Our robot controllers need a plug-in power card. It takes three-phase 230 V, 50 or 60 Hz, from the cabinet's transformer, makes the DC bus that the servo drives share, and burns off the energy that comes back when the arms brake. We'll need about 2,000 a year. I'd like each to cost us about 200 euros, with no more than 5,000 euros of tooling in total.

It has to fit the rack we have. That takes a double Eurocard, 233.35 x 220 x 1.6 mm, with 2.5 mm left free along both 220 mm edges for the guides. On the rear edge go a 96-way DIN 41612 type C male plug and a ten-pole 7.62 mm power header, centred 50 and 186.2 mm from the same guided edge. The room is 250 mm deep with plugs and 110 mm high. From 8 mm above the board it's open 15 mm past the guided edges. Rack metal comes no nearer than 12 mm to the solder side. Some cabinets also hold the card from below on an insulating plate, with M4 screws reaching 4 mm in; we'll drill the plate to suit. Keep it under 3 kg. The fan blows 4 m/s from one guided edge to the other, at up to 40 °C.

The bus must give 10 A with under 5% ripple. Braking is 2.8 kW for up to 5 s, a tenth of the time, and the bus must stay below 430 V. Apart from whatever burns that energy, the metalwork stays under 85 °C. Keep live metal 3 mm from earth and 6 mm from the signal side. Two minutes after switch-off the bus must be under 60 V, even if the control circuit has failed. Technicians pull cards with a hook up to 3 mm thick, and someone will lean on a top corner with 100 N while the card sits in its guides.

---

**What the rack and the robots ask for**

1. The unloaded bus is 230 x 1.414 = 325 V. Braking starts at 386 V, well above that and below the 430 V limit, and stops at 376 V.
2. The heat comes in two kinds. The rectifier bridge loses 22 W at full load and must stay cool. The brake averages 280 W, a tenth of 2.8 kW, and may run hot. They need separate places in the same air stream.
3. The leaning hand is the worst load on the metalwork. The rest is the card's own weight.

**Two storeys on one Eurocard**

4. Seven bus capacitors, 35 x 60 mm, stand along the front. The control parts, not modelled, lie along the signal end. The brake resistors and their posts take 103 mm of the 125 mm between the capacitors' heat shield and the rear edge, so a bridge module 42 mm wide has no room beside them and goes underneath.
5. The bridge hangs base up beneath a metal shelf, and its five terminals screw straight to the board. Its 30 mm height sets the shelf.
6. Six brake resistors lie above the shelf, along the air stream, in two layers of three. One layer loses: from the metal wall beside the capacitors to the rear edge is 125 mm. Less 5.5 mm of air and six 19.4 mm bands, that leaves 3.1 mm for five gaps, with no room for supports.
7. The two layers measure 40.6 mm over their bands. With 5.5 mm of air above and below they need 51.6 mm, so the channel is 52 mm high. That sets the long posts: 30 + 3 + 52 - 3 = 82 mm.
8. I keep 5.5 mm round the resistors, not just 3, because their metal is bare and their slotted lugs allow 1 mm of shift either way.

**One sheet that cools, shields and carries**

9. The heat bracket is one 3 mm aluminium sheet with three bends: a flange over the capacitors, a web that shields them from the resistors, the shelf, and a lip for the brake transistor and thermostat. A die casting could add fins, but its die would break the tooling limit.
10. Steel of the same thickness would add about 0.9 kg in the bracket and 0.4 kg in the cover, and take the card past 3 kg. Steel of half the thickness passes on mass, but spreads less than a fifth of the heat.
11. The bracket is 5052-H32, which bends at a radius of one thickness. The cover is flat, so it can be harder 6061-T6. It is 2 mm thick and reaches 55 mm past its two rear posts. With 100 N on the corner, spread at 45 degrees, the moment is 5,500 N·mm on about 49 mm of sheet: some 170 MPa. That is more than 5052-H32 is sure to bear, and below the 240 MPa of 6061-T6.
12. The cover laps the flange by 26 mm and leaves the flange's own screws free, so it comes off alone.

**Smoothing and braking**

13. Seven cans of 470 uF give 3,290 uF. At 20% under their rating, 10 A for one 3.3 ms ripple period drops the bus 12.7 V, or 4.0% of 313 V. Five cans would give 5.7%. Six would just pass, with less left for ageing.
14. The board has ten capacitor sites. Filling the other three would need stronger bleed resistors to keep the two-minute wait.
15. Six 270 ohm resistors in parallel make 45 ohms: 3.3 kW at 386 V and 3.1 kW at 376 V. Each is rated 100 W and averages at most 55 W when the brake is on for a tenth of the time.
16. Their lugs stack on four live posts, with brass spacers and two brass bars between the layers. A bar carries the current of four resistors at most, 5.7 A, through a neck of 3.8 x 1.2 mm, or 1.3 A/mm². Spacers and bars are nickel-plated, since the joints run too hot for tin.
17. Two live posts pass the shelf in 21 mm holes, with 5.9 mm of air at their corners.
18. The transistor lies on an insulating pad that stands out 5 mm all round. A tongue lengthens the lip there, so that metal backs its whole body.

**Standing on posts, clear of the guides**

19. The posts carry the metalwork, so no solder joint bears its weight. They are 8 mm hexagon steel, and 5 mm under the cover. The nearest row stands 7.5 mm from the guided edge, and its 9 mm washers stay 0.5 mm clear of the guide.
20. The feet are 8 mm long on 0.7 mm washers. Live screw heads hang 5.5 mm under the board, 3.2 mm short of the feet's faces and 6.5 mm from the rack's metal.
21. A 4 mm hole at the front edge takes the hook. On the flange above it stands a hot-surface sign, because a pulled card leaves the cabinet's guard behind while its resistors may still be at 190 °C. The sign ends 47 mm from the front edge and the resistors begin at 101 mm, so it leaves the rack before they do.

**Making 2,000 a year without dies**

- Bracket: laser-cut, bent, drilled and tapped, deburred, anodised black. The hot-surface sign is laser-engraved last, 0.1 mm deep, and shows bright on the black. Threads, countersinks and the earth post's seats stay bare.
- Cover: laser-cut, countersunk, deburred, anodised black.
- Posts and feet: turned from stock hexagon, tapped, zinc-plated. Drills run past the threads.
- Spacers: turned from brass bar. Bars: laser-cut brass. Both are nickel-plated.
- Board: two layers of 70 um copper, with leaded parts on one side for wave soldering.
- Bought: capacitors, resistors, bridge, transistor, pad, thermostat, connectors, nuts, screws and washers.

**Building it with nothing loose under the shelf**

1. Solder the small parts, both connectors and the capacitors.
2. Fix the long posts with two feet and two screws.
3. Press the clinch nuts into the bracket, then screw on the bridge, with paste, and the shelf posts.
4. Lower the bracket, screw it down, fit the last two feet and bolt the bridge's terminals.
5. Screw the transistor and thermostat to the lip, then solder their leads.
6. Build the resistor pack heads down on its four long screws, with the live posts as nuts. Set it on the board and screw it from below.
7. Fit the cover posts and the cover.

**Check against the brief**

- Rack fit: met. The card is 227.4 mm deep and 97.3 mm high. The lip starts 9 mm above the board, and the cover stands 5.2 mm past one guided edge.
- Connectors: types and positions met, the 96 ways missed: the signal plug is five contacts short. Ways c6 to c10 are left out beside a live post, so the rack can't use them. Question for the buyer, to be answered before release: does any rack need them? If so, that post must move away from the plug; how far, and how much air it costs at the lip, has to be worked out. The model doesn't have the moved post.
- Mass: met, 2.45 kg.
- 10 A and ripple: met on a balanced supply, 4.0% with low capacitors. The bridge is rated 60 A and each power pole 15 A.
- Braking: the power is met, at least 3.1 kW at the nominal 45 ohms. The 386 V threshold and the resistors' heat in 5 s stops are to be tested.
- Metalwork under 85 °C: to be tested. The thermostat opens at 85 °C. The resistors may reach about 190 °C.
- Clearances: met at the resistor pack, with 5.6 mm when it is centred and about 5 mm when the lugs have shifted. The copper isn't in the model yet: it has to be laid out for 3.2 mm to earth and 6.3 mm to the nearest signal contact, then tested for insulation.
- Under 60 V in two minutes: to be tested. I estimate 95 s on the bleed resistors alone, and 114 s with 20% more capacitance. Those resistors are still to be drawn, and their value must be fixed for a start at 430 V, the bus's limit, since a failed control circuit may not start the brake at 386 V.
- 100 N on a corner: to be tested. The estimates are 170 MPa in the cover and 105 MPa in the shelf, both below yield.
- Hook: met, a 4 mm hole for 3 mm.
- Insulating plate: met, with 5 mm of M4 thread in each foot.
- Cost: not costed. Bent sheet, stock bar and catalogue parts serve it, and need no dies. Before release the card has to be priced against 200 euros at 2,000 a year, and its fixtures against 5,000 euros.

Weak spots I accept: a resistor lug yields at about 50 N on its tube, so nobody may lean there with the cover off. The feet suit only an insulating plate. Four bare ceramic tube ends can come within about 4 mm of a cover post. The card is open and has no lock, so the cabinet must guard and retain it. Whether every cabinet does both stays open until the buyer answers; if one doesn't, the card needs a guard or lock of its own.

One I don't accept: a pulled card leaves the cabinet's guard behind, and its resistors can still burn a hand. The sign on the flange warns of that, but doesn't say how long to let them cool before pulling the card. Before release that time has to be measured and engraved beside the sign; the model doesn't have it yet.

design.py (build123d, millimetres) builds the pieces and their assembly, and ends with product, the parts list, where each made piece names the folder of its shop programs. Its other words: bodies: what moves as one, the first standing still; joins: how the copies of a body hold; order: each copy with the way it comes from, and how far; part_of: the larger machine; yearly: how many are made in a year; spec: the ratings, loads, sizes and flows of such a product; tools: tool points with their payload.

FILE: design.py
"""Plug-in rectifier card for a robot controller: 3 x 230 V in, 325 V DC bus out, with brake chopper."""
from math import radians, tan

from build123d import *


# Board: IEC 60297-3, 6U x 220; its two 220 edges run in the card guides
BOARD_X, BOARD_Y, BOARD_T = 220, 233.35, 1.6
GUIDE = 2.5  # how far the guides reach in
AIR = 5.5  # least from bare live metal to the earthed metalwork, for a 400 V bus
LATCH_AT, LATCH_D = (5.5, 126.5), 4  # a hook pulls the card by this hole

# Threads and fasteners, by thread diameter
PITCH = {2.5: 0.45, 3: 0.5, 4: 0.7, 5: 0.8}
CLEAR = {2.5: 2.8, 3: 3.4, 4: 4.5, 5: 5.5}
PAN_HEAD = {2.5: (5, 2.1), 3: (5.6, 2.4), 4: (8, 3.1), 5: (9.5, 3.7)}  # ISO 7045
FLAT_HEAD = {3: (5.6, 1.65), 4: (7.5, 2.2)}  # DIN 965
SINK = {d: d + 2 * height for d, (_, height) in FLAT_HEAD.items()}  # countersinks that take the heads flush
WASHER = {3: (3.2, 7, 0.5), 4: (4.3, 9, 0.8), 5: (5.3, 10, 1)}  # ISO 7089
CONE_T = {3: 0.5, 4: 0.7, 5: 0.8}  # conical spring washers JIS B 1251 1L, pressed flat; free they are 0.25 to 0.3 higher
CLINCH = {3: (4.2, 6.3, 1.5), 5: (6.4, 8.7, 2)}  # shank, body, height
CLINCH_SHANK = 0.9

# Feet: the live screw heads come within 3.2 of their faces, so they take only an insulating plate; that is the cabinet's
FOOT_L = 8
FOOT_THREAD, FOOT_STUD = 5, 8  # lengths; the studs are set with thread lock
FOOT_PAST = 1.5  # pitches drilled past its thread, which a bottoming tap cuts
FOOT_H = FOOT_L + CONE_T[4]
DECK = FOOT_H + BOARD_T  # the parts side

# Bus capacitors: ten sites, seven of them fitted
CAP_D, CAP_H, CAP_PINS, CAP_HOLE = 35, 60, 10, 2
CAP_X, CAP_Y, CAP_PITCH = (30.5, 71.5), 42.5, 41.4
CAP_SITES = [(x, CAP_Y + row * CAP_PITCH) for x in CAP_X for row in range(5)]
CAPS = CAP_SITES[:7]  # the front column and two behind it
CAP_EDGE, CAP_BEAD_Z, CAP_BEAD_R, CAP_BEAD, CAP_SLEEVE, CAP_LEAD = 1.5, 5, 2, 0.8, 4, 4
SPARE_PINS, SPARE_HOLE = [(10, 0), (-10, 0), (0, 10), (0, -7.8), (10, -10)], 1.5  # for solder-pin cans

# Bridge module, base up under the shelf
BRIDGE_AT = (162, 156.7)
BRIDGE_W, BRIDGE_L, BRIDGE_H, BRIDGE_BASE, BRIDGE_CASE, BRIDGE_FIX = 42, 72, 30, 3, 23, 60
BRIDGE_CORNER, BRIDGE_RECESS, TERMINAL, TERMINAL_DEPTH = 3, 13, 11, 11
TERMINALS = [(10.8, 20), (10.8, 0), (10.8, -20), (-10.8, 11.5), (-10.8, -11.5)]  # L1, L2, L3, plus, minus
TERMINAL_AT = [(BRIDGE_AT[0] + x, BRIDGE_AT[1] + y) for x, y in TERMINALS]
BRIDGE_SCREWS = [(BRIDGE_AT[0], BRIDGE_AT[1] + side * BRIDGE_FIX / 2) for side in (-1, 1)]  # into clinch nuts

# Heat bracket: top flange, web, shelf and lip
SHEET = 3
BEND_R = 3  # one thickness, the least that the alloy bears
BRACKET_Y, BRACKET_L = 1, 236.5
LONG_POST = 82
FLANGE_Z, SHELF_Z = DECK + LONG_POST, DECK + BRIDGE_H  # undersides
TOP_Z, SHELF_TOP = FLANGE_Z + SHEET, SHELF_Z + SHEET
WEB_X, LIP_X, LIP_Z = 95, 189.5, DECK + 9  # faces toward the connectors; the lip's edge
SEAT_W, SEAT_Z = 20, DECK + AIR  # a tongue of the lip backs the whole transistor
PASS_D = 21
SIGN_AT, SIGN_DEPTH = (12, LATCH_AT[1]), 0.1  # hot-surface sign above the hook's hole, upright from the front; cut through the anodising

# Posts
POST_AF = 8
POST_THREAD, SHELF_THREAD = 12, 10  # depths
NEAR_ROW = 7.5
CORNER_POSTS = [(5, NEAR_ROW), (5, 225)]
MID_POSTS = [(sum(CAP_X) / 2, CAP_Y + row * CAP_PITCH) for row in (0.5, 3.5)]
SHELF_POSTS = [(141.5, NEAR_ROW), (162.5, 224)]  # the second one earths the metalwork
SHELF_POST = BRIDGE_H - WASHER[4][2]
DRILL_PAST, MOUTH = 3, 0.3  # pitches drilled past a thread; chamfer of its mouth
RELIEF = {3: (2.2, 1.1), 4: (2.9, 1.6)}  # behind a stud: diameter, width

# Brake resistors: two layers of three, hung by their lugs on four live posts; each post with its stack and screws is one terminal
RES_X = (130, 200)
RES_Y = (71.5, 222.5)
RES_POSTS = [(x, y) for x in RES_X for y in RES_Y]
RES_POST = 46.5  # the pack hangs midway between shelf and cover
TUBE_D, TUBE_BORE = 19, 14
TUBE_L, BAND_D = 165, 19.4
LUG_REACH, LUG_W, LUG_T = 19, 9, 1
LUG_SLOT = 6  # takes up the tubes' scatter in length and their growth with heat
SHIM = (4.1, 8, LUG_T)  # DIN 988, in place of a second lug on the outer posts
SPACER_D, SPACER_L = 8, 9
BAR_W, BAR_T, BAR_END, BAR_RELIEF = 9, 1.2, 5.5, 8.6
LOWER_Z = DECK + RES_POST + WASHER[4][2] + LUG_T  # axes of the tubes
BAR_Z = LOWER_Z + LUG_T + SPACER_L
UPPER_Z = BAR_Z + BAR_T + SPACER_L + LUG_T
BAR_X, BAR_HOLES = sum(RES_X) / 2, RES_X[1] - RES_X[0]

# Cover
COVER_X, COVER_T, COVER_LAP = 69, 2, 1  # it stands out past both ends of the bracket
COVER_W, COVER_L, COVER_HOLE = BOARD_X - COVER_X, BRACKET_L + 2 * COVER_LAP, 3.6
COVER_CORNER = 1  # blunts the free corners
COVER_ROWS = (6.5, 233)
COVER_POSTS = [(BAR_X, y) for y in COVER_ROWS]
COVER_POST_AF, COVER_POST_THREAD, COVER_STUD = 5, 8, 6
LAP_X, LAP_MIDDLE = 79, 128
LAP_SCREWS = [(LAP_X, y) for y in (*COVER_ROWS, LAP_MIDDLE)]
COVER_POST = TOP_Z - SHELF_TOP - WASHER[3][2]  # it stands on a washer, which its stud holds captive

# Brake transistor (TO-247) and thermostat (TO-220) on the lip
DEVICE_Z, LEAD_X, LEAD_OUT = DECK + 21, 2.7, 1.5  # screws; leads from the lip; leads under the board
IGBT_Y, IGBT_T, IGBT_PITCH, IGBT_HOLE, PAD_T = 209.4, 5, 5.45, 1.6, 0.3
IGBT_W, IGBT_H, IGBT_DROP, IGBT_NOTCH, IGBT_LEAD = 15.9, 21, 15, 2.2, (0.6, 1.2)  # drop: from the screw to the lower edge
PAD_RIM, TAB_HOLE = 5, 3.6  # the rim is the collector's creepage to the lip, on all four sides
STAT_Y, STAT_TAB, STAT_PITCH, STAT_HOLE = 131, 1.3, 5.08, 1.2
STAT_W, STAT_H, STAT_DROP, STAT_T, STAT_CASE, STAT_LEAD = 10.2, 16, 13, 4.5, 9.5, (0.5, 0.9)
STAT_SLEEVE = 1.8  # silicone over its live leads
LEAD_TIP = FOOT_H - LEAD_OUT - DEVICE_Z
IGBT_PINS = [(LIP_X + LEAD_X, IGBT_Y + k * IGBT_PITCH) for k in (-1, 0, 1)]
STAT_PINS = [(LIP_X + LEAD_X, STAT_Y + k * STAT_PITCH / 2) for k in (-1, 1)]

# Signal connector: IEC 60603-2 (DIN 41612) type C male, 96 ways; origin between its screws
SIGNAL_AT, SIGNAL_FIX, GRID, SIGNAL_HOLE = (BOARD_X - 2.76, 50), 88.9, 2.54, 1
SIGNAL_L, SIGNAL_H, SIGNAL_EAR, SIGNAL_EAR_W, SIGNAL_NOSE = 94, 11.1, 6, 6.7, 10.2
SHROUD_X, SHROUD_L, SHROUD_WALL, SIGNAL_PIN, SIGNAL_TAIL = 3.2, 87.5, 1.15, 0.6, 3
NUT_AF, NUT_H = 5, 2  # ISO 4032 M2.5
SIGNAL_BACK = SIGNAL_FIX - NUT_AF - 0.2  # its ends keep the nuts from turning
SIGNAL_VOID = range(6, 11)  # these ways of row c have no contact, for 6.3 of creepage to the live post beside them
SIGNAL_WAYS = {row: [(16.5 - way) * GRID for way in range(1, 33) if row < 3 or way not in SIGNAL_VOID] for row in (1, 2, 3)}
SIGNAL_PINS = [(SIGNAL_AT[0] - row * GRID, SIGNAL_AT[1] + y) for row, ways in SIGNAL_WAYS.items() for y in ways]
SIGNAL_SCREWS = [(SIGNAL_AT[0], SIGNAL_AT[1] + side * SIGNAL_FIX / 2) for side in (-1, 1)]

# Power connector: ten-pole header of 7.62 pitch with fixing blocks, two poles to each phase; origin between its screws
POWER_AT, POWER_FIX, POWER_PITCH, POWER_ROW, POWER_HOLE, POWER_H = (214.7, 186.2), 81.3, 7.62, -4.7, 1.6, 8.4
POWER_BLOCK, POWER_BLOCK_W, POWER_NOSE, POWER_WALL, POWER_PIN, POWER_TAIL = 6.5, 11, 3.8, 1.2, 1.2, 3.2
POWER_PINS = [(POWER_AT[0] + POWER_ROW, POWER_AT[1] + (4.5 - k) * POWER_PITCH) for k in range(10)]
POWER_SCREWS = [(POWER_AT[0], POWER_AT[1] + side * POWER_FIX / 2) for side in (-1, 1)]

UP = (Align.CENTER, Align.CENTER, Align.MIN)
DOWN = (Align.CENTER, Align.CENTER, Align.MAX)
OUT = (Align.MIN, Align.CENTER, Align.MIN)
FLIP, SIDE = (180, 0, 0), (0, 90, 0)


def at(places, z, turn=(0, 0, 0)):
    return [Location((x, y, z), turn) for x, y in places]


def site_pins(site, pins):
    """Pins of a capacitor site; the second column is the first turned round."""
    way = 1 if site[0] == CAP_X[0] else -1
    return [(site[0] + way * x, site[1] + way * y) for x, y in pins]


def cap_pins(site):
    """Plus, toward the other column, then minus."""
    return site_pins(site, [(CAP_PINS / 2, 0), (-CAP_PINS / 2, 0)])


def make_board():
    holes = [(CLEAR[4], CORNER_POSTS + MID_POSTS + SHELF_POSTS + RES_POSTS), (CLEAR[5], TERMINAL_AT),
             (CLEAR[2.5], SIGNAL_SCREWS + POWER_SCREWS), (LATCH_D, [LATCH_AT]),
             (SIGNAL_HOLE, SIGNAL_PINS), (POWER_HOLE, POWER_PINS), (IGBT_HOLE, IGBT_PINS), (STAT_HOLE, STAT_PINS),
             (CAP_HOLE, [pin for site in CAP_SITES for pin in cap_pins(site)]),
             (SPARE_HOLE, [pin for site in CAP_SITES for pin in site_pins(site, SPARE_PINS)])]
    with BuildPart() as board:
        with BuildSketch():
            Rectangle(BOARD_X, BOARD_Y, align=Align.MIN)
            for d, places in holes:
                with Locations(places):
                    Circle(d / 2, mode=Mode.SUBTRACT)
        extrude(amount=BOARD_T)
    return board.part


def make_bracket():
    half = SHEET / 2
    with BuildPart() as bracket:
        with BuildSketch(Plane.XZ.offset(-BRACKET_Y)):
            with BuildLine():
                FilletPolyline((0, FLANGE_Z + half), (WEB_X - half, FLANGE_Z + half), (WEB_X - half, SHELF_Z + half),
                               (LIP_X - half, SHELF_Z + half), (LIP_X - half, LIP_Z), radius=BEND_R + half)
            trace(line_width=SHEET)
        extrude(amount=BRACKET_L, dir=(0, 1, 0))
        with Locations((LIP_X - SHEET, IGBT_Y, SEAT_Z)):
            Box(SHEET, SEAT_W, LIP_Z - SEAT_Z, align=OUT)
        with Locations(at(CORNER_POSTS + MID_POSTS, TOP_Z)):
            CounterSinkHole(CLEAR[4] / 2, SINK[4] / 2, SHEET, 90)
        with Locations(at(LAP_SCREWS, TOP_Z) + at(COVER_POSTS, SHELF_TOP)):
            Hole(CLINCH[3][0] / 2, SHEET)
        for d, places in (CLEAR[4], SHELF_POSTS), (PASS_D, RES_POSTS[:2]), (CLINCH[5][0], BRIDGE_SCREWS):
            with Locations(at(places, SHELF_TOP)):
                Hole(d / 2, SHEET)
        with Locations(at([(LIP_X, IGBT_Y), (LIP_X, STAT_Y)], DEVICE_Z, SIDE)):
            Hole(3 / 2, SHEET)  # M3
        with BuildSketch(Plane.XY.offset(TOP_Z)), Locations(SIGN_AT):
            Polygon((0, -20), (35, 0), (0, 20), align=None)
            Polygon((2.5, -15.7), (30, 0), (2.5, 15.7), align=None, mode=Mode.SUBTRACT)
            Polygon((5, -9), (7, -9), (7, 9), (5, 9), align=None)  # the hot surface
            with GridLocations(0, 4, 1, 3):  # its heat waves
                Polygon((9, -2), (11.5, 0), (14, -2), (16.5, 0), (16.5, 2), (14, 0), (11.5, 2), (9, 0), align=None)
        extrude(amount=SIGN_DEPTH, both=True, mode=Mode.SUBTRACT)
    return bracket.part


def make_cover():
    with BuildPart() as cover:
        with BuildSketch(), Locations((COVER_X, BRACKET_Y - COVER_LAP)):
            RectangleRounded(COVER_W, COVER_L, COVER_CORNER, align=Align.MIN)
        extrude(amount=COVER_T)
        with Locations(at(LAP_SCREWS + COVER_POSTS, COVER_T)):
            CounterSinkHole(COVER_HOLE / 2, SINK[3] / 2, COVER_T, 90)
    return cover.part


def post(length, af=POST_AF, d=4, thread=POST_THREAD, stud=0, past=DRILL_PAST):
    """A hexagon post on z = 0, tapped at its top, and at its foot tapped too or with a stud."""
    core, drilled = (d - PITCH[d]) / 2, thread + past * PITCH[d]
    bore = [(d / 2 + MOUTH, 0), (d / 2, MOUTH), (d / 2, thread), (core, thread), (core, drilled), (0, drilled + core * tan(radians(20)))]
    corner = af / 2 * tan(radians(30))
    neck, relief = RELIEF[d][0] / 2, RELIEF[d][1]
    foot = [(0, -stud), (d / 2 - PITCH[d], -stud), (d / 2, PITCH[d] - stud), (d / 2, -relief), (neck, -relief), (neck, 0)] if stud else bore[::-1]
    with BuildPart() as part:
        with BuildSketch(Plane.XZ):
            Polygon(*foot, (af / 2, 0), (af, corner), (af, length - corner), (af / 2, length), *[(r, length - z) for r, z in bore], align=None)
        revolve(axis=Axis.Z)
        with BuildSketch(Plane.XY.offset(-stud)):
            RegularPolygon(af / 2, 6, major_radius=False)
        extrude(amount=length + stud, mode=Mode.INTERSECT)
    return part.part


def make_long_post():
    return post(LONG_POST)


def make_shelf_post():
    return post(SHELF_POST, thread=SHELF_THREAD)


def make_resistor_post():
    return post(RES_POST)


def make_cover_post():
    return post(COVER_POST, COVER_POST_AF, 3, COVER_POST_THREAD, COVER_STUD)


def make_foot():
    return post(FOOT_L, thread=FOOT_THREAD, stud=FOOT_STUD, past=FOOT_PAST)


def ring(bore, d, height):
    with BuildPart() as part:
        Cylinder(d / 2, height, align=UP)
        Hole(bore / 2)
    return part.part


def make_spacer():
    return ring(CLEAR[4], SPACER_D, SPACER_L)


def make_bar():
    with BuildPart() as bar:
        with BuildSketch():
            Rectangle(BAR_HOLES + 2 * BAR_END, BAR_W)
            with GridLocations(BAR_HOLES, 0, 2, 1):
                Circle(CLEAR[4] / 2, mode=Mode.SUBTRACT)
            with GridLocations(0, 2 * (COVER_ROWS[1] - RES_Y[1]), 1, 2):
                Circle(BAR_RELIEF, mode=Mode.SUBTRACT)  # AIR to the cover post, either way round
        extrude(amount=BAR_T)
    return bar.part


def make_resistor():
    """Along y, its lugs toward +x."""
    span = RES_Y[1] - RES_Y[0]
    with BuildPart() as resistor:
        with GridLocations(0, span, 1, 2):
            Cylinder(BAND_D / 2, LUG_W, rotation=(90, 0, 0))
            Box(LUG_REACH + LUG_W / 2, LUG_W, LUG_T, align=OUT)
        with BuildSketch(), Locations([(LUG_REACH, side * span / 2) for side in (-1, 1)]):
            SlotOverall(LUG_SLOT, CLEAR[4], rotation=90)
        extrude(amount=LUG_T, mode=Mode.SUBTRACT)
        Cylinder(TUBE_D / 2, TUBE_L, rotation=(90, 0, 0))
        Cylinder(TUBE_BORE / 2, TUBE_L, rotation=(90, 0, 0), mode=Mode.SUBTRACT)
    return resistor.part


def make_capacitor():
    with BuildPart() as can:
        Cylinder(CAP_D / 2, CAP_H, align=UP)
        fillet(can.edges().filter_by(GeomType.CIRCLE), CAP_EDGE)
        with Locations((0, 0, CAP_BEAD_Z)):
            Torus(CAP_D / 2 + CAP_BEAD_R - CAP_BEAD, CAP_BEAD_R, mode=Mode.SUBTRACT)  # bead that holds the deck
        with Locations((0, 0, CAP_H)):
            Hole(CAP_D / 2 - CAP_SLEEVE, 0.3)  # edge of the sleeve
        with GridLocations(CAP_PINS, 0, 2, 1):
            Cylinder(CAP_HOLE / 2 - 0.1, CAP_LEAD, align=DOWN)
    return can.part


def make_bridge():
    """As fitted: the terminals' faces on z = 0, the base on top."""
    with BuildPart() as bridge:
        with BuildSketch(Plane.XY.offset(BRIDGE_H)):
            RectangleRounded(BRIDGE_W, BRIDGE_L, BRIDGE_CORNER)
        extrude(amount=-BRIDGE_CASE)
        with BuildSketch():
            with GridLocations(0, BRIDGE_L, 1, 2):
                SlotCenterToCenter(BRIDGE_L - BRIDGE_FIX, BRIDGE_RECESS, rotation=90)
        extrude(amount=BRIDGE_H - BRIDGE_BASE, mode=Mode.SUBTRACT)
        with GridLocations(0, BRIDGE_FIX, 1, 2):
            Hole(CLEAR[5] / 2, BRIDGE_H)
        with Locations(TERMINALS):
            Box(TERMINAL, TERMINAL, BRIDGE_H - BRIDGE_CASE, align=UP)
            Hole(5 / 2, TERMINAL_DEPTH)  # M5
    return bridge.part


def make_transistor():
    """TO-247, its back on x = 0 and its screw along x."""
    with BuildPart() as transistor:
        with Locations((0, 0, -IGBT_DROP)):
            Box(IGBT_T, IGBT_W, IGBT_H, align=OUT)
        with Locations((IGBT_T, 0)), GridLocations(0, IGBT_W, 1, 2):
            Cylinder(IGBT_NOTCH, IGBT_T, rotation=SIDE, mode=Mode.SUBTRACT)
        Cylinder(TAB_HOLE / 2, 2 * IGBT_T, rotation=SIDE, mode=Mode.SUBTRACT)
        with Locations((LEAD_X - PAD_T, 0, LEAD_TIP)), GridLocations(0, IGBT_PITCH, 1, 3):
            Box(*IGBT_LEAD, -LEAD_TIP - IGBT_DROP, align=UP)
    return transistor.part


def make_pad():
    with BuildPart() as pad:
        with Locations((0, 0, -IGBT_DROP - PAD_RIM)):
            Box(PAD_T, IGBT_W + 2 * PAD_RIM, IGBT_H + 2 * PAD_RIM, align=OUT)
        Cylinder(WASHER[3][0] / 2, 2 * PAD_T, rotation=SIDE, mode=Mode.SUBTRACT)
    return pad.part


def make_thermostat():
    """TO-220 with an insulated tab, its back on x = 0 and its screw along x."""
    with BuildPart() as stat:
        with Locations((0, 0, -STAT_DROP)):
            Box(STAT_TAB, STAT_W, STAT_H, align=OUT)
            Box(STAT_T, STAT_W, STAT_CASE, align=OUT)
        Cylinder(TAB_HOLE / 2, 2 * STAT_TAB, rotation=SIDE, mode=Mode.SUBTRACT)
        with Locations((LEAD_X, 0, LEAD_TIP)), GridLocations(0, STAT_PITCH, 1, 2):
            Box(*STAT_LEAD, -LEAD_TIP - STAT_DROP, align=UP)
        with Locations((LEAD_X, 0, -STAT_DROP)), GridLocations(0, STAT_PITCH, 1, 2):
            Cylinder(STAT_SLEEVE / 2, DEVICE_Z - STAT_DROP - DECK - 1, align=DOWN)
    return stat.part


def make_signal_connector():
    with BuildPart() as plug:
        with Locations((-GRID, 0)):
            Box(SIGNAL_EAR_W, SIGNAL_L, SIGNAL_EAR, align=OUT)
            Box(GRID, SIGNAL_BACK, SIGNAL_EAR, align=OUT, mode=Mode.SUBTRACT)
        Box(SHROUD_X, SIGNAL_BACK, SIGNAL_H, align=OUT)
        with Locations((SHROUD_X, 0)):
            Box(SIGNAL_NOSE - SHROUD_X, SHROUD_L, SIGNAL_H, align=OUT)
        with Locations((SHROUD_X + SHROUD_WALL, 0, SHROUD_WALL)):
            Box(SIGNAL_NOSE, SHROUD_L - 2 * SHROUD_WALL, SIGNAL_H - 2 * SHROUD_WALL, align=OUT, mode=Mode.SUBTRACT)
        with Locations((SHROUD_X - 1, 0, SIGNAL_H - 0.5)):
            Box(1, SIGNAL_BACK, 0.5, align=OUT, mode=Mode.SUBTRACT)  # groove along the back
        with GridLocations(0, SIGNAL_FIX, 1, 2):
            Hole(CLEAR[2.5] / 2, SIGNAL_H)
        with Locations((0.6, 0, SIGNAL_H - 0.5)), GridLocations(0, GRID, 1, 32):
            Box(1, 1.2, 0.5, align=OUT, mode=Mode.SUBTRACT)  # a window over each way
        for row, ways in SIGNAL_WAYS.items():
            x, z = -row * GRID - SIGNAL_PIN / 2, SIGNAL_H / 2 + (row - 2) * GRID + SIGNAL_PIN / 2
            with BuildSketch(Plane.XZ), Locations((x, z)):
                Rectangle(SIGNAL_PIN, z + SIGNAL_TAIL, align=(Align.MIN, Align.MAX))
                Rectangle(SIGNAL_NOSE - 1 - x, SIGNAL_PIN, align=(Align.MIN, Align.MAX))
            contact = extrude(amount=SIGNAL_PIN / 2, both=True, mode=Mode.PRIVATE)
            with Locations([(0, y) for y in ways]):
                add(contact)
    return plug.part


def make_power_connector():
    back, length, height = POWER_ROW + 1, POWER_FIX - POWER_BLOCK, POWER_H - 0.6
    with BuildPart() as header:
        with Locations((back, 0)):
            Box(POWER_NOSE - back, length, height, align=OUT)
        with Locations((back + POWER_WALL, 0, POWER_WALL)):
            Box(POWER_NOSE - back, length - 2 * POWER_WALL, height - 2 * POWER_WALL, align=OUT, mode=Mode.SUBTRACT)
        with GridLocations(0, POWER_FIX, 1, 2):
            with Locations((POWER_NOSE - POWER_BLOCK_W, 0)):
                Box(POWER_BLOCK_W, POWER_BLOCK, POWER_H, align=OUT)
            Hole(2.5 / 2, POWER_H)  # M2.5 insert
        with GridLocations(0, POWER_PITCH, 1, 10):
            with Locations((back, 0, height - 0.6)):
                Box(1, 2 * POWER_PIN, 0.6, align=OUT, mode=Mode.SUBTRACT)  # a notch behind each pole
            with Locations((POWER_ROW, 0, -POWER_TAIL)):
                Cylinder(POWER_PIN / 2 - 0.05, POWER_TAIL + height / 2, align=UP)
            with Locations((POWER_ROW - POWER_PIN / 2, 0, (height - POWER_PIN) / 2)):
                Box(POWER_NOSE - POWER_ROW, POWER_PIN, POWER_PIN, align=OUT)
    return header.part


def screw(d, length, flat=False):
    """Cross-recessed pan head (ISO 7045) or countersunk head (DIN 965)."""
    head, height = (FLAT_HEAD if flat else PAN_HEAD)[d]
    top = 0 if flat else height
    with BuildPart() as part:
        if flat:
            Cone(d / 2, SINK[d] / 2, height, align=DOWN)
            Cylinder(head / 2, height, align=DOWN, mode=Mode.INTERSECT)
        else:
            Cylinder(head / 2, height, align=UP)
            fillet(part.edges().sort_by(Axis.Z)[-1], 0.55 * height)
        Cylinder(d / 2, length, align=DOWN)
        with BuildSketch(Plane.XZ, Plane.YZ):
            Polygon((-d / 2, top), (0, top - 0.55 * d), (d / 2, top), align=None)
        extrude(amount=d / 10, both=True, mode=Mode.SUBTRACT)
    return part.part


def make_nut():
    with BuildPart() as nut:
        with BuildSketch():
            RegularPolygon(NUT_AF / 2, 6, major_radius=False)
        extrude(amount=NUT_H)
        Hole(2.5 / 2)
    return nut.part


def clinch_nut(d):
    shank, body, height = CLINCH[d]
    with BuildPart() as nut:
        Cylinder(body / 2, height, align=UP)
        Cylinder(shank / 2, CLINCH_SHANK, align=DOWN)
        Hole(d / 2)
    return nut.part


if __name__ == "__main__":
    long_post, shelf_post, resistor_post, cover_post, foot = make_long_post(), make_shelf_post(), make_resistor_post(), make_cover_post(), make_foot()
    capacitor, resistor, spacer, bar, nut = make_capacitor(), make_resistor(), make_spacer(), make_bar(), make_nut()
    washer, shim = {d: ring(*WASHER[d]) for d in WASHER}, ring(*SHIM)
    cone = {d: ring(*WASHER[d][:2], CONE_T[d]) for d in WASHER}
    under = {d: FOOT_H - WASHER[d][2] for d in WASHER}  # faces of the flat washers under the board
    clinch = {d: clinch_nut(d) for d in CLINCH}
    post_screw, pack_screw, bridge_screw, connector_screw = screw(4, 10), screw(4, 35), screw(5, 10), screw(2.5, 10)
    flange_screw, cover_screw = screw(4, 10, flat=True), screw(3, 8, flat=True)
    tubes = [(RES_X[0] + LUG_REACH, 180), (RES_X[0] - LUG_REACH, 0), (RES_X[1] - LUG_REACH, 0)]
    igbt_face, pack_top = LIP_X + PAD_T + IGBT_T, UPPER_Z + LUG_T
    assembly = Compound(children=[
        Location((0, 0, FOOT_H)) * make_board(),  # Circuit board-1
        Location((0, 0, 0)) * make_bracket(),  # Heat bracket-1
        Location((0, 0, TOP_Z)) * make_cover(),  # Cover-1
        *[p * long_post for p in at(CORNER_POSTS + MID_POSTS, DECK, (0, 0, 15))],  # Long post
        *[p * shelf_post for p in at(SHELF_POSTS, DECK)],  # Shelf post
        *[p * resistor_post for p in at(RES_POSTS, DECK, (0, 0, 30))],  # Resistor post
        *[p * cover_post for p in at(COVER_POSTS, TOP_Z - COVER_POST)],  # Cover post
        *[p * foot for p in at(CORNER_POSTS + SHELF_POSTS, FOOT_L, FLIP)],  # Foot
        *[p * capacitor for p in at(CAPS, DECK)],  # Bus capacitor
        Location((*BRIDGE_AT, DECK)) * make_bridge(),  # Rectifier bridge-1
        Location((LIP_X, IGBT_Y, DEVICE_Z)) * make_pad(),  # Insulating pad-1
        Location((LIP_X + PAD_T, IGBT_Y, DEVICE_Z)) * make_transistor(),  # Brake transistor-1
        Location((LIP_X, STAT_Y, DEVICE_Z)) * make_thermostat(),  # Thermostat-1
        Location((*SIGNAL_AT, DECK)) * make_signal_connector(),  # Signal connector-1
        Location((*POWER_AT, DECK)) * make_power_connector(),  # Power connector-1
        *[Location((x, sum(RES_Y) / 2, z), (0, turn, 0)) * resistor for z in (LOWER_Z, UPPER_Z) for x, turn in tubes],  # Brake resistor
        *[p * spacer for z in (BAR_Z - SPACER_L, BAR_Z + BAR_T) for p in at(RES_POSTS, z)],  # Spacer
        *[Location((BAR_X, y, BAR_Z)) * bar for y in RES_Y],  # Resistor bar
        *[p * washer[4] for p in at(SHELF_POSTS, DECK + SHELF_POST) + at(RES_POSTS, DECK + RES_POST) + at(RES_POSTS, under[4])],  # Post washer
        *[p * shim for z in (LOWER_Z, UPPER_Z) for p in at(RES_POSTS[2:], z - LUG_T)],  # Lug washer
        *[p * cone[4] for p in at(RES_POSTS, pack_top) + at(RES_POSTS, under[4], FLIP) + at(CORNER_POSTS + SHELF_POSTS, FOOT_H, FLIP) + at(SHELF_POSTS, SHELF_TOP)],  # Spring washer M4
        Location((igbt_face + WASHER[3][2], IGBT_Y, DEVICE_Z), SIDE) * cone[3],  # Spring washer M3-1
        *[p * cone[5] for p in at(BRIDGE_SCREWS, SHELF_Z - BRIDGE_BASE, FLIP) + at(TERMINAL_AT, under[5], FLIP)],  # Spring washer M5
        *[p * washer[3] for p in at(COVER_POSTS, SHELF_TOP) + at([(igbt_face, IGBT_Y)], DEVICE_Z, SIDE)],  # Washer M3
        *[p * washer[5] for p in at(TERMINAL_AT, under[5])],  # Washer M5
        *[p * clinch[3] for p in at(LAP_SCREWS, FLANGE_Z, FLIP) + at(COVER_POSTS, SHELF_Z, FLIP)],  # Clinch nut M3
        *[p * clinch[5] for p in at(BRIDGE_SCREWS, SHELF_TOP)],  # Clinch nut M5
        *[p * post_screw for p in at(MID_POSTS, FOOT_H, FLIP) + at(RES_POSTS, under[4] - CONE_T[4], FLIP) + at(SHELF_POSTS, SHELF_TOP + CONE_T[4])],  # Post screw
        *[p * pack_screw for p in at(RES_POSTS, pack_top + CONE_T[4])],  # Resistor screw
        *[p * bridge_screw for p in at(BRIDGE_SCREWS, SHELF_Z - BRIDGE_BASE - CONE_T[5], FLIP) + at(TERMINAL_AT, under[5] - CONE_T[5], FLIP)],  # Bridge screw
        *[p * flange_screw for p in at(CORNER_POSTS + MID_POSTS, TOP_Z)],  # Flange screw
        *[p * cover_screw for p in at(LAP_SCREWS + COVER_POSTS, TOP_Z + COVER_T)],  # Cover screw
        Location((igbt_face + WASHER[3][2] + CONE_T[3], IGBT_Y, DEVICE_Z), SIDE) * screw(3, 10),  # Transistor screw-1
        Location((LIP_X + STAT_TAB, STAT_Y, DEVICE_Z), SIDE) * screw(3, 6),  # Thermostat screw-1
        *[p * connector_screw for p in at(SIGNAL_SCREWS + POWER_SCREWS, FOOT_H, FLIP)],  # Connector screw
        *[p * nut for p in at(SIGNAL_SCREWS, DECK + SIGNAL_EAR)],  # Connector nut
    ])


def copies(name, first, last):
    return [f"{name}-{n}" for n in range(first, last + 1)]


def put(way, travel, *names):
    return {"put": [n for item in names for n in ([item] if isinstance(item, str) else item)], "from": way, "travel": travel}


def thread(d, start, end, male=False):
    return {"male": male, "d": d, "pitch": PITCH[d], "from": start, "to": end}


def steel_post(folder, length, d=4, depth=POST_THREAD, stud=0):
    lower = thread(d, [0, 0, -RELIEF[d][1]], [0, 0, -stud], True) if stud else thread(d, [0, 0, 0], [0, 0, depth])
    return {"folder": folder, "material": "free-cutting steel 11SMnPb30", "finish": "#b8963e zinc",
            "threads": [thread(d, [0, 0, length], [0, 0, length - depth]), lower]}


def flat_screw(d, length):
    return {"bought": f"DIN 965 M{d}x{length} countersunk screw, cross recess", "material": "steel", "finish": "blackened steel",
            "threads": [thread(d, [0, 0, -FLAT_HEAD[d][1]], [0, 0, -length], True)]}


def cone_washer(d):
    return {"bought": f"conical spring washer JIS B 1251 1L M{d}", "material": "spring steel", "finish": "zinc steel"}


ABOVE, BELOW, BEHIND = [0, 0, 1], [0, 0, -1], [1, 0, 0]
product = {
    "name": "Robot controller rectifier card",
    "yearly": 2000,
    "part_of": "robot controller",
    "pieces": {
        "Circuit board": {"folder": "board", "material": "FR4", "finish": "green"},
        "Heat bracket": {"folder": "bracket", "material": "aluminium 5052-H32", "finish": "#26262a anodised"},
        "Cover": {"folder": "cover", "material": "aluminium 6061-T6", "finish": "#26262a anodised"},
        "Long post": steel_post("long_post", LONG_POST),
        "Shelf post": steel_post("shelf_post", SHELF_POST, 4, SHELF_THREAD),
        "Resistor post": steel_post("resistor_post", RES_POST),
        "Cover post": steel_post("cover_post", COVER_POST, 3, COVER_POST_THREAD, COVER_STUD),
        "Foot": steel_post("foot", FOOT_L, 4, FOOT_THREAD, FOOT_STUD),
        "Spacer": {"folder": "spacer", "material": "brass C360", "finish": "#c4b88c nickel"},
        "Resistor bar": {"folder": "bar", "material": "brass C260", "finish": "#c4b88c nickel"},
        "Bus capacitor": {"bought": "snap-in electrolytic capacitor 470 uF 450 V, 35 x 60", "material": "aluminium", "finish": "#2f6fc4 plastic", "grams": 75},
        # heat-conducting paste lies between the bridge's base and the shelf
        "Rectifier bridge": {"bought": "three-phase diode bridge module 60 A 1200 V, 72 x 42 x 30, 22 W loss", "finish": "black plastic", "grams": 165,
                             "threads": [thread(5, [x, y, 0], [x, y, TERMINAL_DEPTH]) for x, y in TERMINALS]},
        "Brake transistor": {"bought": "IGBT IRG4PF50W 900 V 28 A, TO-247, 2 W loss", "finish": "black plastic", "grams": 6},
        "Insulating pad": {"bought": "silicone thermal pad for TO-247, 26 x 31 x 0.3, 4 kV", "material": "silicone", "finish": "grey rubber", "grams": 0.4},
        "Thermostat": {"bought": "bimetal thermostat TO-220, opens at 85 C, sleeved leads", "finish": "black plastic", "grams": 2},
        "Brake resistor": {"bought": "tubular wirewound resistor 270 ohm 100 W, 19 x 165, with slotted lugs", "material": "ceramic", "finish": "#8a8560 paint", "inside": "#e8dcc0 paint", "grams": 78},
        "Signal connector": {"bought": "DIN 41612 type C male connector, 96 ways, 91 loaded, right angle, 2 A", "material": "PBT-GF30 V0", "finish": "#e6e2cc plastic", "grams": 16},
        "Power connector": {"bought": "pin header 10 poles, 7.62 pitch, right angle, fixing blocks, 15 A 630 V", "material": "PBT-GF30 V0", "finish": "#e8862a plastic", "grams": 9,
                            "threads": [thread(2.5, [0, y, 0], [0, y, POWER_H]) for y in (-POWER_FIX / 2, POWER_FIX / 2)]},
        "Post washer": {"bought": "ISO7089 M4"},
        "Lug washer": {"bought": "shim washer DIN 988 4 x 8 x 1, nickel-plated", "material": "steel", "finish": "nickel"},
        "Washer M3": {"bought": "ISO7089 M3"},
        "Washer M5": {"bought": "ISO7089 M5"},
        "Spring washer M3": cone_washer(3),
        "Spring washer M4": cone_washer(4),
        "Spring washer M5": cone_washer(5),
        "Clinch nut M3": {"bought": "CLINCH M3"},
        "Clinch nut M5": {"bought": "CLINCH M5"},
        "Post screw": {"bought": "ISO7045 M4x10"},
        "Resistor screw": {"bought": "ISO7045 M4x35"},
        "Bridge screw": {"bought": "ISO7045 M5x10"},
        "Flange screw": flat_screw(4, 10),
        "Cover screw": flat_screw(3, 8),
        "Transistor screw": {"bought": "ISO7045 M3x10"},
        "Thermostat screw": {"bought": "ISO7045 M3x6"},
        "Connector screw": {"bought": "ISO7045 M2.5x10"},
        "Connector nut": {"bought": "ISO4032 M2.5"},
    },
    "bodies": {"card": ["Circuit board-1"]},
    "joins": [*[[nut, "Heat bracket-1", "press"] for nut in copies("Clinch nut M3", 1, 5) + copies("Clinch nut M5", 1, 2)],
              *[[part, "Circuit board-1", "solder"] for part in copies("Bus capacitor", 1, 7)
                + ["Signal connector-1", "Power connector-1", "Brake transistor-1", "Thermostat-1"]]],
    "order": [
        {"put": ["Circuit board-1"]},
        put(ABOVE, 20, "Signal connector-1", "Power connector-1"),
        put(BELOW, 15, copies("Connector screw", 1, 4)),
        put(ABOVE, 15, copies("Connector nut", 1, 2)),
        put(ABOVE, 20, copies("Bus capacitor", 1, 7)),
        put(ABOVE, 70, copies("Long post", 1, 4)),
        put(BELOW, 10, copies("Spring washer M4", 9, 10)),
        put(BELOW, 15, copies("Foot", 1, 2), copies("Post screw", 1, 2)),
        {"group": "cooler", "steps": [  # it takes its posts and washers with it, so nothing lies loose under the shelf
            {"put": ["Heat bracket-1"]},
            put(BELOW, 30, copies("Clinch nut M3", 1, 5)),
            put(ABOVE, 60, copies("Clinch nut M5", 1, 2)),
            put(BELOW, 40, "Rectifier bridge-1"),
            put(BELOW, 40, copies("Spring washer M5", 1, 2)),
            put(BELOW, 40, copies("Bridge screw", 1, 2)),
            put(ABOVE, 60, copies("Spring washer M4", 13, 14)),
            put(ABOVE, 65, copies("Post screw", 7, 8)),
            put(BELOW, 40, copies("Post washer", 1, 2)),
            put(BELOW, 40, copies("Shelf post", 1, 2))]},
        put(ABOVE, 90, "@cooler"),
        put(ABOVE, 15, copies("Flange screw", 1, 4)),
        put(BELOW, 15, copies("Spring washer M4", 11, 12), copies("Washer M5", 1, 5)),
        put(BELOW, 15, copies("Foot", 3, 4), copies("Spring washer M5", 3, 7)),
        put(BELOW, 15, copies("Bridge screw", 3, 7)),
        put(BEHIND, 15, "Insulating pad-1"),
        put(ABOVE, 40, "Brake transistor-1", "Thermostat-1"),  # their leads go in one device at a time, and are soldered once the screws are tight
        put(BEHIND, 15, "Washer M3-3"),
        put(BEHIND, 15, "Spring washer M3-1"),
        put(BEHIND, 15, "Transistor screw-1", "Thermostat screw-1"),
        {"group": "pack", "steps": [  # built heads down on its four screws, which pilot every layer; the posts are its nuts
            {"put": copies("Resistor screw", 1, 4)},
            put(BELOW, 40, copies("Spring washer M4", 1, 4)),
            put(BELOW, 50, copies("Brake resistor", 5, 6)),
            put(BELOW, 50, "Brake resistor-4", copies("Lug washer", 3, 4)),
            put(BELOW, 40, copies("Spacer", 5, 8)),
            put(BELOW, 30, copies("Resistor bar", 1, 2)),
            put(BELOW, 30, copies("Spacer", 1, 4)),
            put(BELOW, 30, copies("Brake resistor", 2, 3)),
            put(BELOW, 30, "Brake resistor-1", copies("Lug washer", 1, 2)),
            put(BELOW, 20, copies("Post washer", 3, 6)),
            put(BELOW, 20, copies("Resistor post", 1, 4))]},
        put(ABOVE, 90, "@pack"),
        put(BELOW, 15, copies("Post washer", 7, 10)),
        put(BELOW, 15, copies("Spring washer M4", 5, 8)),
        put(BELOW, 15, copies("Post screw", 3, 6)),
        put(ABOVE, 60, copies("Washer M3", 1, 2)),
        put(ABOVE, 60, copies("Cover post", 1, 2)),
        put(ABOVE, 10, "Cover-1"),
        put(ABOVE, 10, copies("Cover screw", 1, 5)),
    ],
    "spec": {
        # Fuses, contactor, charging resistor, fan and the guard against touch are the cabinet's; the card has none
        # The card rides in its guides, and the rack keeps its metal 12 or more from the solder side
        # The fuses are 20 A gG or let through no more than 4000 A2s; the fan drives 4 m/s (80 m3/h) along the resistors' channel
        # Volts are between three phases; amps and watts are the bus's, at 313 V under load; braking adds up to 330 W to the loss
        "volts": 230, "amps": 10, "hz": 50, "ka": 1.5, "watts": 3130, "watts_lost": 37, "cooling": "AF", "ip": 0,
        "size": [SIGNAL_AT[0] + SIGNAL_NOSE, COVER_L, TOP_Z + COVER_T], "grams": 2450,
        "mates": [["Circuit board-1", "6U Eurocard edges"], ["Signal connector-1", "DIN 41612 C male"],
                  ["Power connector-1", "7.62 header, 10 poles"], ["Foot-1", "M4"]],
        "swap": {"pull": [-1, 0, 0], "grip": "Circuit board-1", "live": False, "tools": True},  # two minutes after switch-off, on the bleed resistors alone
        "hot": {name: 190 for name in copies("Brake resistor", 1, 6)},  # braking a tenth of the time, in that stream at 40 C
        "loads": [{"on": "Cover-1", "newtons": 100, "way": BELOW, "at": [BOARD_X - 10, 10, TOP_Z + COVER_T]}],  # a hand on the free corner
    },
}
